Food and packing plants need a robot gripper that picks soft, wet and uneven goods without bruising them and without resetting for each product. The product is a soft pneumatic finger module, sold in pairs. Two to six modules bolt to a hub that the plant already owns.

The plant runs the grippers itself and pays for repairs. Whatever wears against the goods must be replaceable on a bench with the line's preset 6 mm socket driver (1.5 N·m), and the rest used again. It is a middle-priced product.

The hub fixes these interfaces:

- One M4 tie rod passes through the hub and two opposed modules. It is 40 mm longer than the distance between their gripping faces.
- A sealing nut on each end is tightened from outside with a 7 mm driver, to 2.2 N·m.
- The hub's flat seat lies 7 mm behind the gripping plane. Its straight edge is 5.8 mm from the rod's axis.
- Air arrives around the rod. No other line or cable is available.

The maker is a small machine shop that also moulds elastomers. It can pay for one hard tool, and assembles by hand.

| Target | Value |
|---|---|
| Volume | 500 pairs a year |
| Load, slow wrapping grip | 0.57 kg a finger (3.4 kg for six) |
| Pinch, 25 mm back from the tip, at 1 bar | at least 5 N |
| Free curl | 90° closing at 1 bar, 30° opening under vacuum |
| Closing speed | 480°/s, for 120 picks a minute |
| Supply | −0.8 to 1 bar; limit 1.2 bar |
| Free reach | at least 100 mm |
| Module, vented | within 160 × 50 × 35 mm |
| Mass | at most 120 g a module |
| Sealing, on the hub | IP69, neutral cleaners |

The designer's answer:

## What the finger has to do

Hung wholly near the fingertip, 0.57 kg is 5.6 N, slightly more than the 5 N pinch. I size the curl for that, and the structure for the finger's own push at 1.2 bar. At 480°/s a 90° curl takes 0.19 s, so the air passages matter. A finger that rubs on goods wears out, so it must come off its metal mount.

Lengths below run from the mount's mouth; heights run from the gripping plane.

## Choosing how it bends and how it is held

| Choice | Taken | Rejected, and why |
|---|---|---|
| Back of the finger | Pleated | Plain tube: at 15° per 15 mm, a back 25 mm above the gripping wall must stretch 6.5 mm, or 44% |
| Folds | Six at 15 mm | Nine at 10 mm: crown and trough radii of 3.6 and 2 mm need 5.6 mm in a half pitch of 5 mm, so the flanks overhang. Four would each bend 22.5° |
| Root | Inward lip, clamped from inside | Bonding scraps the mount with each finger. An outward lip of 3.8 mm inside a 2.4 mm wall makes 39.7 + 7.6 + 4.8 = 52.1 mm, over the width limit |
| Mount | Aluminium | Collar and insert weigh about 42 g; in steel, about 123 g, which alone breaks the mass limit |

## A back that unfolds, a face that keeps its length

The folds are 12 mm deep and carry about 31 mm of rubber in each 15 mm pitch, so pressure opens them before it stretches them. Their wall is 1.8 mm. The gripping wall is 2.5 mm in the grooves and 4.5 mm at the ribs. It acts as the hinge, and the finger's 44.5 mm width keeps the bend in one plane.

With the chambers' mean section estimated at 620 mm² and 9 mm from that wall, 1 bar gives 0.1 × 620 × 9 = 558 N·mm. An even curl carries the tip roughly round a point 26 mm from the mouth, so I let one hinge there stand for the six folds. The last rib is at 86.8 mm, so the push there is about 558 / 60.8 = 9.2 N, or 11 N at 1.2 bar. This holds for a nearly straight finger; at its free 90° the rubber takes all the torque.

The gripping wall spans 34.5 mm. Even at a rib, a clamped strip with a modulus of 7 MPa would bow 0.1 × 34.5⁴ / (32 × 7 × 4.5³) = 7 mm at 1 bar. A beam 9 mm high therefore crosses the cavity under each crest. Air passes over the beams, so one inlet feeds all six folds.

The free length is 112 mm, ending in a solid wedge that can slip under goods.

## A root clamped to a fixed squeeze

The root ends in a lip 2.5 mm thick. A hollow insert lies behind it, and two M4 screws pull the insert's bosses onto metal in the collar. The bosses stand 8.5 mm above the lip's seat, and the collar's boss seat is 6.5 mm below its pocket floor. That leaves 2 mm for the lip, a 20% squeeze whatever the screw torque.

At the mouth, a 0.4 mm bead on the root is pressed between collar and insert, from 2.2 to 1.8 mm, or 18%. It closes the crevice that would face food.

Air pushes the root out with less than 0.12 × 39.7 × 23.7 = 113 N. Each screw gives 1.5 / (0.2 × 0.004) = 1,875 N. The largest push, 11 N at 102 mm from the boss seat, makes 1.1 N·m; leaving out the push of the air and the squeezed lip, the joint would tip over the bosses' edges only at about 3,750 N × 3.7 mm = 13.9 N·m.

Inside the pocket the root's corners are 10.1 mm on the back and 5.1 mm on the gripping side, so it enters one way only.

## Meeting the hub, and letting the air in

A lug behind the collar takes the rod. The rod reaches 20 mm behind the gripping plane, so the lug's back stands at 15 mm and leaves 5 mm for the nut. Its front is the 7 mm seat. The hub's edge bears on the collar's end pad and stops the module turning. A nut driver up to 11.6 mm across clears the pad.

The lug is weakest across the rod's hole, where 11 N × 112.6 mm is 1,239 N·mm. Beside the port and above the seal's gland, at least 3.9 mm of width is left over 7.2 mm of height, so the stress is at most about 1,239 / (3.9 × 7.2² / 6) = 37 MPa. Even tripled at the hole's edge, it swings by ±55 MPa, under the fatigue strength of 6061-T6, about 97 MPa. The nut's 2.2 / (0.2 × 0.004) = 2,750 N presses on 43 mm² of seat with 64 MPa, far below the yield of 276 MPa.

Air runs round the rod in a 5.6 mm port (12.1 mm² free), then through a 4 mm hole (12.6 mm²) to a room behind the root. Over 90 mm of folds, the chambers' section grows from an estimated 420 to 620 mm², so filling to 1 bar takes about 2 × 56 − 38 = 74 cm³ of free air, and the rooms in the root 7 more. In 0.19 s that is about 35 m/s in the port, which is modest. There are no hoses, cables or sensors.

## Pieces for a thousand modules a year

| Piece, per module | Material | Process | What it asks of the shape |
|---|---|---|---|
| Finger, 1 | Silicone, food grade, 75 Shore A | Compression moulded | Halves part on the plane of symmetry; the core leaves through the root |
| Collar, 1 | Aluminium 6061-T6 | Milled, tumbled, anodised | Three set-ups; round pocket corners |
| Root insert, 1 | Aluminium 6061-T6 | Milled, tumbled, anodised | Two set-ups; no sharp edge against rubber |
| Clamp screw, 2 | Stainless steel 304, cold drawn | Turned, hexagon milled, passivated | One axis |
| Screw seal, 2 | Silicone O-ring 6 × 1.5 | Bought | 1.2 mm gap |
| Port seal, 1 | Silicone O-ring 6 × 1 | Bought | 0.8 mm gland |

The one hard tool goes to the finger. Die casting the collar would need a second. The screws are specials, because a stock M4 hexagon is 7 mm and the service driver is 6 mm.

## Building it and changing a finger

1. Hold the finger by its neck and push the wetted insert in. Its tapered nose opens the lip by 14% of its girth.
2. Slide the root into the collar as far as the bead.
3. Put the seals on the screws, start both by hand, and tighten to 1.5 N·m. They draw the bead home.
4. Press in the port seal, then test for leaks and a straight curl.

To change a finger, take out the two screws. A spare can come with its insert fitted.

## Check against the brief

| Target | Verdict |
|---|---|
| 500 pairs a year | Suits one mould and milling; not costed, so the middle price isn't shown until both are quoted |
| 0.57 kg a finger | Not shown: at the last rib 5.6 N needs 0.34 N·m, and the estimated 0.56 falls to that at about 35° of curl if the rubber's share grows evenly. Work out the wrapped grip with the load spread over the ribs, then test it |
| Pinch of 5 N | To be tested; 9.2 N estimated on a nearly straight finger |
| Curl of 90° and −30° | To be tested; expected at 1 and about −0.3 bar |
| 480°/s, 120 picks a minute | To be tested; depends on the supply valve too |
| −0.8 to 1 bar, limit 1.2 | Joints sized for it; rubber to be tested |
| Reach of 100 mm | Met: 112 mm |
| 160 × 50 × 35 mm | Met: 142.6 × 44.5 × 31.5 mm, over lug and collar |
| 120 g | About 100 g estimated; to be weighed |
| IP69 on the hub | To be tested; the port is open when the module is off |
| Finger change, 6 mm driver | Met: two screws |
| No bruising, no resetting | Not shown: the plant must name its softest goods. If they bruise at the pressure that lifts the heaviest, the ribs must be wider |
| Hub interface | Sized to the brief; try on a hub before release |

Weak spots, which I accept unless I call them open:

- **Finger life.** It is unknown. Strain beside the valleys may reach 45% at 1 bar, so a cycle test must set the change interval. This is open: the plant hasn't said what interval it can pay for, and a shorter one calls for valleys rounder than 2 mm. Lower pressure for light goods would help, but is a reset.
- **Gripping face.** It may still crown by up to 3.5 mm in mid-finger despite the beams.
- **Fast picks.** Flat work held by friction alone is limited to about 0.3 kg a finger.
- **Cleaning.** Anodised aluminium rules out caustic wash.
- **Port gland.** Its side wall is only 0.85 mm, so the lug's seat needs care in handling.

Loss of air I don't accept: it drops up to 3.4 kg, and the cell's stop circuit must allow for that. A torn finger can let go in mid-swing, so the module's instructions, still to be written, must allow it to run only behind a cell guard that keeps people clear and stops the heaviest goods at the robot's full speed. The plant must be asked whether its cells have one.

Holding the load when supply or power fails is a need still missed. It takes a valve in the air feed that traps the fingers' air, and the model has none. Its type and its place ahead of the hub have to be settled with the plant. It must let vacuum through as well as pressure, and for six fingers pass 6 × 81 = 486 cm³ of free air in 0.19 s, or about 153 l/min. Before release it must be tested for how long it holds the load and how much it slows the curl.

design.py (build123d, millimetres) builds the pieces and their assembly, and ends with product, the parts list, where each made piece names the folder of its shop programs. Its other words: bodies: what moves as one, the first standing still; joins: how the copies of a body hold; joints: a tree, each at 0 in the pose drawn; order: each copy with the way it comes from, and how far; show: about six seconds of the product at work; stands: false if it is held, hung or bolted down; mounted: what a wall, door or bench holds; flexes: a piece that bends as the hinge; part_of: the larger machine; yearly: how many are made in a year; spec: the ratings, loads, sizes and flows of such a product; drives: what moves each axis; tools: tool points with their payload; tolerances: datums, sizes and fits that matter, by piece.

FILE: design.py
import functools
import math

from build123d import *


# Two like modules. Each runs along -X from its collar's mouth; Y is its width, Z rises from the gripping ribs to the back.

# Finger: six hollow folds on the back, which swell out of a flat-sided bar
FOLDS, PITCH, FIRST_CREST = 6, 15, 11
CREST_H, CREST_W, CREST_R = 28.5, 44.5, 13
VALLEY_H, VALLEY_W, VALLEY_R = 16.5, 38.5, 8
CROWN_R, TROUGH_R, EDGE_R = 3.6, 2, 1.5
WALL, GRIP_WALL = 1.8, 2.5  # thin folds unfold, and strip off the core; the gripping wall is the flexure
CHAMBER_W, CHAMBER_R = 34.5, 3  # the inside has straight sides, so each fold's ends are solid and hold back the curl
PASSAGE_SHOULDER, CHAMBER_SHOULDER, CHAMBER_WAIST, SIDE_FLAT = 5.5, 7.5, 18, 1  # round corners under a valley and under a crest
BEAM_TOP, BEAM_FLAT, BEAM_RAMP = 13.5, 0.6, 3  # a beam under each crest spans the width and keeps the gripping rib from ballooning
CRESTS = [FIRST_CREST + PITCH * k for k in range(FOLDS)]
SKIN_STATIONS = [0, 1.4, 2.6, 3.5, 4.1, 4.8, 5.6, 6.4, PITCH / 2]  # from a crest to its valley
CHAMBER_STATIONS = [0, 0.8, 1.3, 1.9, 2.6, 3.4, 4.3, 5.3, 6.4, PITCH / 2]

# Finger: a gripping rib under each fold, a little ahead of its crest
RIB_H, RIB_FLAT, RIB_RAMP, RIB_LEAD, RIB_INSET = 2, 5, 3, 0.8, 0.6

# Finger: solid wedge tip; rows of (beyond the last crest, underside, width, height, shoulder radius, edge radius)
TIP_LENGTH, TIP_PAD_Z = 26, 3.5
TIP = [
    (8.7, RIB_H, VALLEY_W, 16.4, 7.9, EDGE_R),
    (10, 2.8, VALLEY_W, 15.9, 7.3, EDGE_R),
    (11.3, TIP_PAD_Z, VALLEY_W, 14.8, 6.1, EDGE_R),
    (12.6, TIP_PAD_Z, VALLEY_W, 13.2, 4.5, EDGE_R),
    (14, TIP_PAD_Z, VALLEY_W, 11.6, 3, EDGE_R),
    (16, TIP_PAD_Z, VALLEY_W, 9.9, 1.8, 1.4),
    (18, TIP_PAD_Z, 38.3, 8.5, 1.3, 1.2),
    (20, TIP_PAD_Z, 37.6, 7.4, 1.1, 1),
    (22, TIP_PAD_Z, 36.3, 6.5, 0.9, 0.8),
    (24, TIP_PAD_Z, 34.3, 5.8, 0.7, 0.6),
    (TIP_LENGTH, TIP_PAD_Z, 31.6, 5.2, 0.5, 0.5),
]
FREE_LENGTH = CRESTS[-1] + TIP_LENGTH

# Finger: the root is rounder on the back than on the gripping side, so it enters the collar one way only
ROOT_W, ROOT_Z0, ROOT_Z1 = 40.5, 5, 29.5
ROOT_BACK_R, ROOT_GRIP_R = 10.5, 5.5
ROOT_MID = (ROOT_Z0 + ROOT_Z1) / 2
NECK_DIP, NECK_RUN, NECK_SWELL = 1.6, 6.5, 4.5
THROAT_SWELL = 3.5
BEAD, BEAD_LENGTH, BEAD_RAMP = 0.4, 1.2, 1.5  # squeezed by 18% between insert and pocket, the bead seals the collar's mouth
SEAT_WALL, UNDERCUT, THROAT_WALL = 1.8, 2, 4.7  # the insert lies in a groove between throat and lip
LIP_FREE, LIP_FITTED, LIP_LEAD = 2.5, 2, 0.5  # the lip seals the air on the pocket's floor, squeezed by 20%
POCKET_INSET = BEAD  # these three are measured inward from the root's outline
PLUG_INSET = POCKET_INSET + SEAT_WALL
LIP_INSET = PLUG_INSET + UNDERCUT

# Collar: a cup round the root, with a low pad across its end
COLLAR_WALL, COLLAR_LENGTH, MOUTH_R = 2, 18.5, 1.5
COLLAR_Z0, COLLAR_Z1 = ROOT_Z0 - COLLAR_WALL, ROOT_Z1 + COLLAR_WALL
PAD_H, PAD_W = 1.5, 22.5
END = COLLAR_LENGTH + PAD_H
POCKET_DEPTH, END_WALL = 9, 3
PLENUM_INSET, CORNER_R = 4, 4.5  # an air room behind the pocket's floor takes the insert's bosses
ROOT_END = POCKET_DEPTH + LIP_FREE - LIP_FITTED
BREAK = 0.3

# Clamp screws: 6 mm hexagon, 1.5 N m; the shoulder seats on metal and leaves the O-ring a fixed gap under the flange
SCREW_Y, SCREW_Z = 9.5, 18
HEX_AF, HEX_H, HEX_BEVEL = 6, 4.5, 30
FLANGE_D, FLANGE_H = 9, 0.8
SCREW_SEAL_D, CORD, SEAL_GAP = 6, 1.5, 1.2  # squeezed by 20%
SHOULDER_D = 6.2  # bears 1.85 kN of preload at 130 MPa, and stretches the seal so that it stays on
THREAD_D, THREAD_PITCH, TAP_DRILL = 4, 0.7, 3.3  # M4
SCREW_LENGTH, SCREW_THREAD, SCREW_CLEAR, SCREW_POINT, NECK_R = 12, 10, 4.5, 0.5, 0.2
BAY_W = 10.5  # each head stands in a bay of the pad, which is open to the side and drains
SCREW_SEAT = COLLAR_LENGTH
SCREWS = [(side * SCREW_Y, SCREW_Z) for side in (1, -1)]

# Root insert: a hollow plug. Its tapered nose opens the lip, its flank backs the bead, and its bosses bottom in the collar, which sets the lip's squeeze.
PLATE_T, PLATE_R, PLATE_AIR_D = 2.5, 1, 8
NOSE_ANGLE, NOSE_RIM = 30, 1  # the nose is as small as the lip's opening
BOSS_D = 8
NOSE_LENGTH = UNDERCUT / math.tan(math.radians(NOSE_ANGLE))
PLATE_TOP = POCKET_DEPTH - LIP_FITTED
PLATE_FACE = PLATE_TOP - PLATE_T
BOSS_SEAT = COLLAR_LENGTH - END_WALL
BOSS_H = BOSS_SEAT - PLATE_TOP

# Hub interface: a lug behind the collar's end. The series' M4 tie rod passes through it, the hub and the opposite module's lug,
# and its sealing nuts are tightened from the back, to 2.2 N m. The air runs round the rod, and along the lug into the collar.
# The hub or spacer seats on the lug's gripping side, and its edge against the pad keeps the module from turning.
LUG_W, LUG_Z0, LUG_Z1 = 9.5, 7, 15  # its hole clears M4 (ISO 273 medium), for a rod 40 longer than the grip spacing
DRIVER_ROOM = 5.8  # for a 7 mm nut driver beside the pad; the lug's nose then stands 10.5 mm beyond the pad
ROD_X = END + DRIVER_ROOM
PORT_D, PORT_DEPTH = 5.6, 5.5
PORT_SEAL_D, PORT_CORD, GLAND_D, GLAND_DEPTH = 6, 1, 7.8, 0.8  # the face seal grips its gland's wall, and is squeezed by 20%
AIR_Z, AIR_D = 11.2, 4
POINT = math.tan(math.radians(20))  # rise of a 140 degree drill point

# Motion: an even curl carries the tip round a point of the gripping wall about a quarter of the way along the finger
PIVOT = (-CRESTS[1], 0, RIB_H + GRIP_WALL / 2)
OPEN, CLOSED = -30, 90  # the free finger gets there at about -0.3 and 1 bar
BAR, BAR_LIMIT = 1, 1.2  # working pressure and its limit
CHAMBER_AREA, CHAMBER_ARM = 620, 9  # mean section of the chambers at 1 bar (420 when vented), and its offset from the gripping wall
TORQUE_PER_BAR = 0.1 * CHAMBER_AREA * CHAMBER_ARM / 1000  # about 9 N at the last rib, on work up to 15 away
GRIP_POINT = (-CRESTS[-1] - RIB_LEAD, 0, 0)

ARC = 0.552  # handle length of a Bezier quarter circle


def ease(t):
    t = min(max(t, 0), 1)
    return t * t * (3 - 2 * t)


def mix(a, b, share):
    return a + (b - a) * share


def across(x):
    return Plane.YZ.offset(x)


def section(along, bottom, foot, edge, half, waist, shoulder, top):
    """The finger's outline at that distance from the collar: a flat foot, sides that swell to the waist, round shoulders, a flat back."""
    knee, rise = bottom + edge, waist - bottom - edge
    curves = [
        [(foot - edge, bottom), (foot - edge * (1 - ARC), bottom), (foot, knee - edge * ARC), (foot, knee)],
        [(foot, knee), (foot, knee + 0.4 * rise), (half, knee + 0.3 * rise), (half, waist)],
        [(half, waist), (half, mix(waist, top, ARC)), (half - shoulder * (1 - ARC), top), (half - shoulder, top)],
    ]
    right = [[Vector(-along, y, z) for y, z in curve] for curve in curves]
    left = [[Vector(-along, -y, z) for y, z in curve[::-1]] for curve in curves[::-1]]
    return Face(Wire([Edge.make_line(left[-1][-1], right[0][0]), *(Edge.make_bezier(*curve) for curve in right),
                      Edge.make_line(right[-1][-1], left[0][0]), *(Edge.make_bezier(*curve) for curve in left)]))


def fold_share(off, wall=0):
    """1 on a crest and 0 in a valley: crown arc, straight flank and trough arc; with a wall, the same for the chamber."""
    depth, reach, off = CREST_H - VALLEY_H, PITCH / 2, abs(off)
    drop = depth - CROWN_R - TROUGH_R
    flank = math.atan2(drop, reach) + math.asin((CROWN_R + TROUGH_R) / math.hypot(reach, drop))
    crown, trough = CROWN_R - wall, TROUGH_R + wall
    if off < crown * math.sin(flank):
        return 1 - (crown - math.sqrt(crown**2 - off**2)) / depth
    if off > reach - trough * math.sin(flank):
        return (trough - math.sqrt(trough**2 - (reach - off) ** 2)) / depth
    return 1 - (crown * (1 - math.cos(flank)) + (off - crown * math.sin(flank)) * math.tan(flank)) / depth


def rib_share(off):
    """1 on a rib and 0 in the groove between two."""
    return 1 - ease((abs(off - RIB_LEAD) - RIB_FLAT / 2) / RIB_RAMP)


def fold_row(crest, off):
    back, rib = fold_share(off), rib_share(off)
    half = mix(VALLEY_W, CREST_W, back**2) / 2
    flat = mix(VALLEY_W / 2 - VALLEY_R, CREST_W / 2 - CREST_R, back)
    waist = mix(VALLEY_H - VALLEY_R, CREST_H - CREST_R, back)
    return (crest + off, RIB_H * (1 - rib), VALLEY_W / 2 - RIB_INSET * rib, EDGE_R, half, waist, half - flat, mix(VALLEY_H, CREST_H, back))


def chamber_row(crest, off):
    """The room inside a fold: a low passage under the valley, which rises over the beam into the crest"""
    back, beam = fold_share(off, WALL), 1 - ease((abs(off) - BEAM_FLAT / 2) / BEAM_RAMP)
    floor, half = RIB_H + GRIP_WALL, CHAMBER_W / 2
    return (crest + off, mix(floor, BEAM_TOP, beam), half, CHAMBER_R, half, mix(floor + CHAMBER_R + SIDE_FLAT, CHAMBER_WAIST, back),
            mix(PASSAGE_SHOULDER, CHAMBER_SHOULDER, back), mix(VALLEY_H, CREST_H, back) - WALL)


def both_flanks(stations):
    """One fold, from valley to valley."""
    return [*(-off for off in stations[:0:-1]), *stations]


def closing_row(angle):
    """The passage's round end in the tip"""
    along, floor, half, corner, _, waist, shoulder, top = chamber_row(CRESTS[-1], PITCH / 2)
    run, inset = CHAMBER_R * math.sin(math.radians(angle)), CHAMBER_R * (1 - math.cos(math.radians(angle)))
    return (along + run, floor + inset, half - inset, corner - inset, half - inset, waist, shoulder - inset, top - inset)


def root_row(inset=0, along=0):
    half = ROOT_W / 2 - inset
    return (along, ROOT_Z0 + inset, half, max(ROOT_GRIP_R - inset, EDGE_R), half, ROOT_Z1 - ROOT_BACK_R, ROOT_BACK_R - inset, ROOT_Z1 - inset)


def neck_row(along):
    """From the collar to the first crest: the back narrows and swells into the fold, the foot slopes down to the first rib."""
    root, fold = root_row(NECK_DIP * ease(along / NECK_RUN)), fold_row(FIRST_CREST, 0)
    swell, slope = ease(1 + (along - FIRST_CREST) / NECK_SWELL), ease(along / (FIRST_CREST + RIB_LEAD - RIB_FLAT / 2))
    foot = [mix(a, b, slope) for a, b in zip(root_row()[1:4], fold[1:4])]
    return (along, *foot, *(mix(a, b, swell) for a, b in zip(root[4:], fold[4:])))


def throat_row(share):
    """The room in the neck, where it swells into the first chamber"""
    throat, chamber = root_row(THROAT_WALL, FIRST_CREST - THROAT_SWELL), chamber_row(FIRST_CREST, 0)
    return (mix(throat[0], chamber[0], share), *(mix(a, b, ease(share)) for a, b in zip(throat[1:], chamber[1:])))


def root_outline(grow=0, least_r=0):
    """The root's section, grown or shrunk all round."""
    with BuildSketch() as outline:
        with Locations((0, ROOT_MID)):
            Rectangle(ROOT_W + 2 * grow, ROOT_Z1 - ROOT_Z0 + 2 * grow)
        fillet(outline.vertices().group_by(Axis.Y)[-1], max(ROOT_BACK_R + grow, least_r))
        fillet(outline.vertices().group_by(Axis.Y)[0], max(ROOT_GRIP_R + grow, least_r))
    return outline.sketch


@functools.cache
def insert_plug():
    """The outside of the insert's plug, which is also the shape of its groove in the finger"""
    with BuildPart() as plug:
        extrude(across(0) * root_outline(-PLUG_INSET), PLATE_TOP)
        fillet(plug.faces().sort_by(Axis.X)[-1].edges(), PLATE_R)
        extrude(plug.faces().sort_by(Axis.X)[0], NOSE_LENGTH, taper=NOSE_ANGLE)
    return plug.part


@functools.cache
def finger_skin():
    rows = [neck_row(FIRST_CREST * k / 10) for k in range(10)]
    rows += [fold_row(crest, off) for crest in CRESTS for off in both_flanks(SKIN_STATIONS)[1:] if crest + off >= FIRST_CREST]
    rows += [(CRESTS[-1] + off, under, width / 2, edge, width / 2, top - r, r, top) for off, under, width, top, r, edge in TIP]
    root = [(0, 0), (0, -BEAD_LENGTH), (POCKET_INSET, -BEAD_LENGTH - BEAD_RAMP), (POCKET_INSET, -ROOT_END)]
    with BuildPart() as skin:
        loft([section(*row) for row in rows])
        loft([section(*root_row(inset, along)) for inset, along in root], ruled=True)
    return skin.part


@functools.cache
def finger_cavity():
    """One chamber under each fold, all open to the throat; then the insert's groove, and the opening in the lip with its lead-in"""
    with BuildPart() as chamber:
        loft([section(*chamber_row(0, off)) for off in both_flanks(CHAMBER_STATIONS)])
    with BuildPart() as cavity:
        extrude(section(*root_row(THROAT_WALL)), FIRST_CREST - THROAT_SWELL, dir=(-1, 0, 0))
        loft([section(*throat_row(k / 4)) for k in range(5)])
        loft([section(*chamber_row(FIRST_CREST, off)) for off in CHAMBER_STATIONS])
        with Locations(*((-crest, 0, 0) for crest in CRESTS[1:])):
            add(chamber.part)
        loft([section(*closing_row(angle)) for angle in (0, 20, 40, 60)])
        add(insert_plug())
        extrude(across(PLATE_TOP) * root_outline(-LIP_INSET), LIP_FREE - LIP_LEAD)
        extrude(across(ROOT_END - LIP_LEAD) * root_outline(-LIP_INSET), LIP_LEAD, taper=-45)
    return cavity.part


def make_finger():
    with BuildPart() as finger:
        add(finger_skin())
        add(finger_cavity(), mode=Mode.SUBTRACT)
    return finger.part


def make_collar():
    with BuildPart() as collar:
        # Cup with a rounded mouth and a lead-in, which the root's bead fills
        extrude(across(0) * root_outline(COLLAR_WALL), COLLAR_LENGTH)
        extrude(across(0) * root_outline(-POCKET_INSET), POCKET_DEPTH, mode=Mode.SUBTRACT)
        fillet(collar.faces().sort_by(Axis.X)[0].outer_wire().edges(), MOUTH_R)
        chamfer(collar.faces().sort_by(Axis.X)[0].inner_wires()[0].edges(), BEAD)
        # Air room, whose floor is the seat of the insert's bosses
        extrude(across(POCKET_DEPTH) * root_outline(-PLENUM_INSET, CORNER_R), BOSS_SEAT - POCKET_DEPTH, mode=Mode.SUBTRACT)
        # Pad across the end, with a bay for each screw
        with BuildSketch(across(COLLAR_LENGTH)):
            with Locations((0, ROOT_MID)):
                Rectangle(PAD_W, COLLAR_Z1 - COLLAR_Z0)
            add(root_outline(COLLAR_WALL), mode=Mode.INTERSECT)
            for y, z in SCREWS:
                SlotCenterPoint((2 * y, z), (y, z), BAY_W, mode=Mode.SUBTRACT)
        extrude(amount=PAD_H)
        with Locations(across(SCREW_SEAT)), Locations(*SCREWS):
            Hole(SCREW_CLEAR / 2, END_WALL)
        # Lug for the tie rod
        with BuildSketch(Plane.XY.offset(LUG_Z0)), Locations((ROD_X, 0)):
            Circle(LUG_W / 2)
            Rectangle(DRIVER_ROOM, LUG_W, align=(Align.MAX, Align.CENTER))
        extrude(amount=LUG_Z1 - LUG_Z0)
        # Seal gland, air port and rod hole on one axis
        port_floor = PORT_DEPTH + (PORT_D - SCREW_CLEAR) / 2 * POINT
        with BuildSketch(Plane.XZ), Locations((ROD_X, LUG_Z0)):
            Polygon((0, 0), (GLAND_D / 2, 0), (GLAND_D / 2, GLAND_DEPTH), (PORT_D / 2, GLAND_DEPTH), (PORT_D / 2, PORT_DEPTH),
                    (SCREW_CLEAR / 2, port_floor), (SCREW_CLEAR / 2, LUG_Z1 - LUG_Z0), (0, LUG_Z1 - LUG_Z0), align=None)
        revolve(axis=Axis((ROD_X, 0, 0), (0, 0, 1)), mode=Mode.SUBTRACT)
        # Air hole from the air room to the port
        with Locations(Plane((BOSS_SEAT, 0, AIR_Z), z_dir=(-1, 0, 0))):
            Hole(AIR_D / 2, ROD_X - BOSS_SEAT)
    return collar.part


def make_root_insert():
    """Lies under the finger's lip; its two tapped bosses stand out of the root"""
    with BuildPart() as insert:
        add(insert_plug())
        extrude(across(-NOSE_LENGTH) * root_outline(-LIP_INSET - NOSE_RIM, CORNER_R), NOSE_LENGTH + PLATE_FACE, mode=Mode.SUBTRACT)
        with BuildSketch(across(PLATE_TOP)), Locations(*SCREWS):
            Circle(BOSS_D / 2)
        extrude(amount=BOSS_H)
        chamfer(insert.edges().group_by(Axis.X)[-1], BREAK)
        with Locations(across(BOSS_SEAT)), Locations(*SCREWS):
            CounterSinkHole(THREAD_D / 2, THREAD_D / 2 + BREAK, BOSS_H + PLATE_T, 90)
        with Locations(across(PLATE_TOP)), Locations((0, ROOT_MID)):
            Hole(PLATE_AIR_D / 2, PLATE_T)
    return insert.part


def make_clamp_screw():
    flange_top, corner = SEAL_GAP + FLANGE_H, HEX_AF / 2 / math.cos(math.pi / 6)
    top = flange_top + HEX_H
    with BuildPart() as screw:
        # Shank, shoulder and flange
        with BuildSketch(Plane.XZ) as profile:
            Polygon((0, -SCREW_LENGTH), (THREAD_D / 2 - SCREW_POINT, -SCREW_LENGTH), (THREAD_D / 2, SCREW_POINT - SCREW_LENGTH),
                    (THREAD_D / 2, 0), (SHOULDER_D / 2, 0), (SHOULDER_D / 2, SEAL_GAP), (FLANGE_D / 2, SEAL_GAP),
                    (FLANGE_D / 2, flange_top), (0, flange_top), align=None)
            fillet([profile.vertices().sort_by_distance(at)[0] for at in ((THREAD_D / 2, 0), (SHOULDER_D / 2, SEAL_GAP))], NECK_R)
        revolve(axis=Axis.Z)
        # Hexagon with bevelled corners
        with BuildSketch(Plane.XY.offset(flange_top)):
            RegularPolygon(corner, 6)
        extrude(amount=HEX_H)
        inner = HEX_AF / 2 - BREAK
        with BuildSketch(Plane.XZ):
            Polygon((inner, top), (inner + 1, top - math.tan(math.radians(HEX_BEVEL))), (inner + 1, top), align=None)
        revolve(axis=Axis.Z, mode=Mode.SUBTRACT)
    return screw.part


def make_o_ring(bore, cord):
    with BuildPart() as ring:
        Torus((bore + cord) / 2, cord / 2)
    return ring.part


SECOND_AT, SECOND_YAW, SECOND_PITCH, SECOND_ROLL = (-49.5, 5, 64.5), 6, 2, -55
MODULES = [Location(), Pos(SECOND_AT) * Rot(0, 0, SECOND_YAW) * Rot(0, SECOND_PITCH, 0) * Rot(SECOND_ROLL, 0, 0)]
SCREW_PLACES = [module * Pos(SCREW_SEAT, y, z) * Rot(0, 90, 0) * Rot(0, 0, 30) for module in MODULES for y, z in SCREWS]
PORT_SEAL_AT = Pos(ROD_X, 0, LUG_Z0 + GLAND_DEPTH - PORT_CORD / 2)

if __name__ == "__main__":
    collar, finger, insert, screw = make_collar(), make_finger(), make_root_insert(), make_clamp_screw()
    screw_seal, port_seal = make_o_ring(SCREW_SEAL_D, CORD), make_o_ring(PORT_SEAL_D, PORT_CORD)
    assembly = Compound(children=[
        *[module * collar for module in MODULES],  # Collar
        *[module * finger for module in MODULES],  # Finger
        *[module * insert for module in MODULES],  # Root insert
        *[place * screw for place in SCREW_PLACES],  # Clamp screw
        *[place * Pos(0, 0, SEAL_GAP / 2) * screw_seal for place in SCREW_PLACES],  # Screw seal
        *[module * PORT_SEAL_AT * port_seal for module in MODULES],  # Port seal
    ])

NUMBERS = range(1, len(MODULES) + 1)


def point(n, *at):
    return [round(v, 3) for v in (MODULES[n - 1] * Pos(*at)).position]


def way(n, *along):
    return [round(v, 5) for v in (MODULES[n - 1] * Pos(*along)).position - MODULES[n - 1].position]


def module_order(n):
    """A split nest holds the finger by its neck while the wetted insert is pushed in, nose first; spare fingers are sold so.
    The root slides into the collar as far as its bead, and the screws, with their seals on, draw it home."""
    pair = (2 * n - 1, 2 * n)
    return [
        {"group": f"finger {n} with insert", "steps": [{"put": [f"Finger-{n}"]}, {"put": [f"Root insert-{n}"], "from": way(n, 1, 0, 0), "travel": 20}]},
        {"put": [f"@finger {n} with insert"], "from": way(n, -1, 0, 0), "travel": 25},
        *({"group": f"screw {k} with seal", "steps": [{"put": [f"Clamp screw-{k}"]}, {"put": [f"Screw seal-{k}"], "from": way(n, -1, 0, 0), "travel": 18}]} for k in pair),
        *({"put": [f"@screw {k} with seal"], "from": way(n, 1, 0, 0), "travel": 20} for k in pair),
        {"put": [f"Port seal-{n}"], "from": way(n, 0, 0, -1), "travel": 8},
    ]


def stroke(angle, seconds):
    return {"move": {f"curl {n}": angle for n in NUMBERS}, "seconds": seconds}


product = {
    "name": "Soft pneumatic gripper finger module, six chambers (pair)",
    "yearly": 500,  # pairs; an estimate
    "part_of": "modular soft gripper",
    "stands": False,
    "mounted": [f"Collar-{n}" for n in NUMBERS],
    "pieces": {
        "Collar": {"folder": "collar", "material": "aluminium 6061-T6", "finish": "aluminium"},
        "Finger": {"folder": "finger", "material": "silicone", "finish": "#008f5a rubber"},  # food grade, 75 Shore A
        "Root insert": {"folder": "root_insert", "material": "aluminium 6061-T6", "finish": "aluminium",
                        "threads": [{"male": False, "d": THREAD_D, "pitch": THREAD_PITCH, "from": [BOSS_SEAT, y, z], "to": [PLATE_FACE, y, z]} for y, z in SCREWS]},
        "Clamp screw": {"folder": "clamp_screw", "material": "stainless steel 304", "finish": "stainless steel",
                        "threads": [{"male": True, "d": THREAD_D, "pitch": THREAD_PITCH, "from": [0, 0, SCREW_THREAD - SCREW_LENGTH], "to": [0, 0, -SCREW_LENGTH]}]},
        "Screw seal": {"bought": f"ORING {SCREW_SEAL_D}x{CORD}", "material": "silicone", "finish": "#a8402c rubber"},
        "Port seal": {"bought": f"ORING {PORT_SEAL_D}x{PORT_CORD}", "material": "silicone", "finish": "#a8402c rubber"},
    },
    # Each root stays clamped between its insert and its collar; only the free length of the finger moves
    "bodies": {"collars": [f"Collar-{n}" for n in NUMBERS], **{f"finger {n}": [f"Finger-{n}"] for n in NUMBERS}},
    # The port seal holds by its own spring against the wall of its gland
    "joins": [[f"Port seal-{n}", f"Collar-{n}", "press"] for n in NUMBERS],
    "joints": [{"name": f"curl {n}", "type": "hinge", "on": "collars", "moves": f"finger {n}", "at": point(n, *PIVOT), "axis": way(n, 0, -1, 0),
                "range": [OPEN, CLOSED], "flexes": f"Finger-{n}"} for n in NUMBERS],
    # The bellows is the actuator. It has no electrics: the gripper's control unit sends pressure or vacuum through the hub to the port.
    "drives": [{"joint": f"curl {n}", "by": [f"Collar-{n}", f"Finger-{n}"], "rated": round(TORQUE_PER_BAR * BAR, 2),
                "peak": round(TORQUE_PER_BAR * BAR_LIMIT, 2), "speed": 480, "brake": False} for n in NUMBERS],
    # A sixth of the 3.4 kg that a whole gripper lifts in a slow wrap-round grip; a fast pick of flat work, held by friction alone, takes 0.3 kg.
    # The load is taken at the last rib; in use it is spread over the ribs
    "tools": [{"on": f"Finger-{n}", "at": point(n, *GRIP_POINT), "payload_kg": 0.57} for n in NUMBERS],
    "order": [{"put": [f"Collar-{n}" for n in NUMBERS]}, *(step for n in NUMBERS for step in module_order(n))],
    "show": [stroke(-20, 0.8), stroke(45, 1.5), stroke(45, 0.8), stroke(-20, 1.2), stroke(35, 0.7), stroke(0, 1)],
    # These faces set the squeeze of the lip and of the O-rings, or seal under the tie rod's nut.
    "tolerances": {
        "Collar": {"general": "ISO 2768-mK", "datums": [[POCKET_DEPTH, 0, ROOT_Z0 + PLUG_INSET], [END + 1, 0, LUG_Z0]],
                   "features": [{"at": [BOSS_SEAT, SCREW_Y + 3, SCREW_Z], "place": 0.05},
                                {"at": [SCREW_SEAT, SCREW_Y + 4, SCREW_Z], "place": 0.05, "ra": 0.8},
                                {"at": [ROD_X, (GLAND_D + PORT_D) / 4, LUG_Z0 + GLAND_DEPTH], "place": 0.03, "ra": 0.8},
                                {"at": [ROD_X, (LUG_W + SCREW_CLEAR) / 4, LUG_Z1], "place": 0.1, "ra": 0.8}]},
        "Root insert": {"general": "ISO 2768-mK", "datums": [[BOSS_SEAT, SCREW_Y + 3, SCREW_Z]], "features": [{"at": [PLATE_TOP, 0, AIR_Z], "place": 0.05}]},
        "Clamp screw": {"general": "ISO 2768-mK", "datums": [[(SCREW_CLEAR + SHOULDER_D) / 4, 0, 0]],
                        "features": [{"at": [(SHOULDER_D + FLANGE_D) / 4, 0, SEAL_GAP], "place": 0.05, "ra": 0.8}]},
    },
    "spec": {
        "grams": 200,  # an estimate: about 100 g a module
        "ip": 69,  # bolted to its hub, with neutral cleaners: bead, lip and O-rings close every joint; alone, its port is open
        "loads": [{"in": f"Finger-{n}", "bar": BAR} for n in NUMBERS],
        # The tie rod's sealing nut closes the far end of the port.
        # The chambers are a dead end, filled and emptied through the port; "out" is the farthest of them
        "flows": [{"of": "air", "bar": BAR, "in": point(n, ROD_X, 0, LUG_Z0 + GLAND_DEPTH + 1),
                   "out": point(n, -CRESTS[-1], 0, VALLEY_H), "bore": 4} for n in NUMBERS],
    },
}
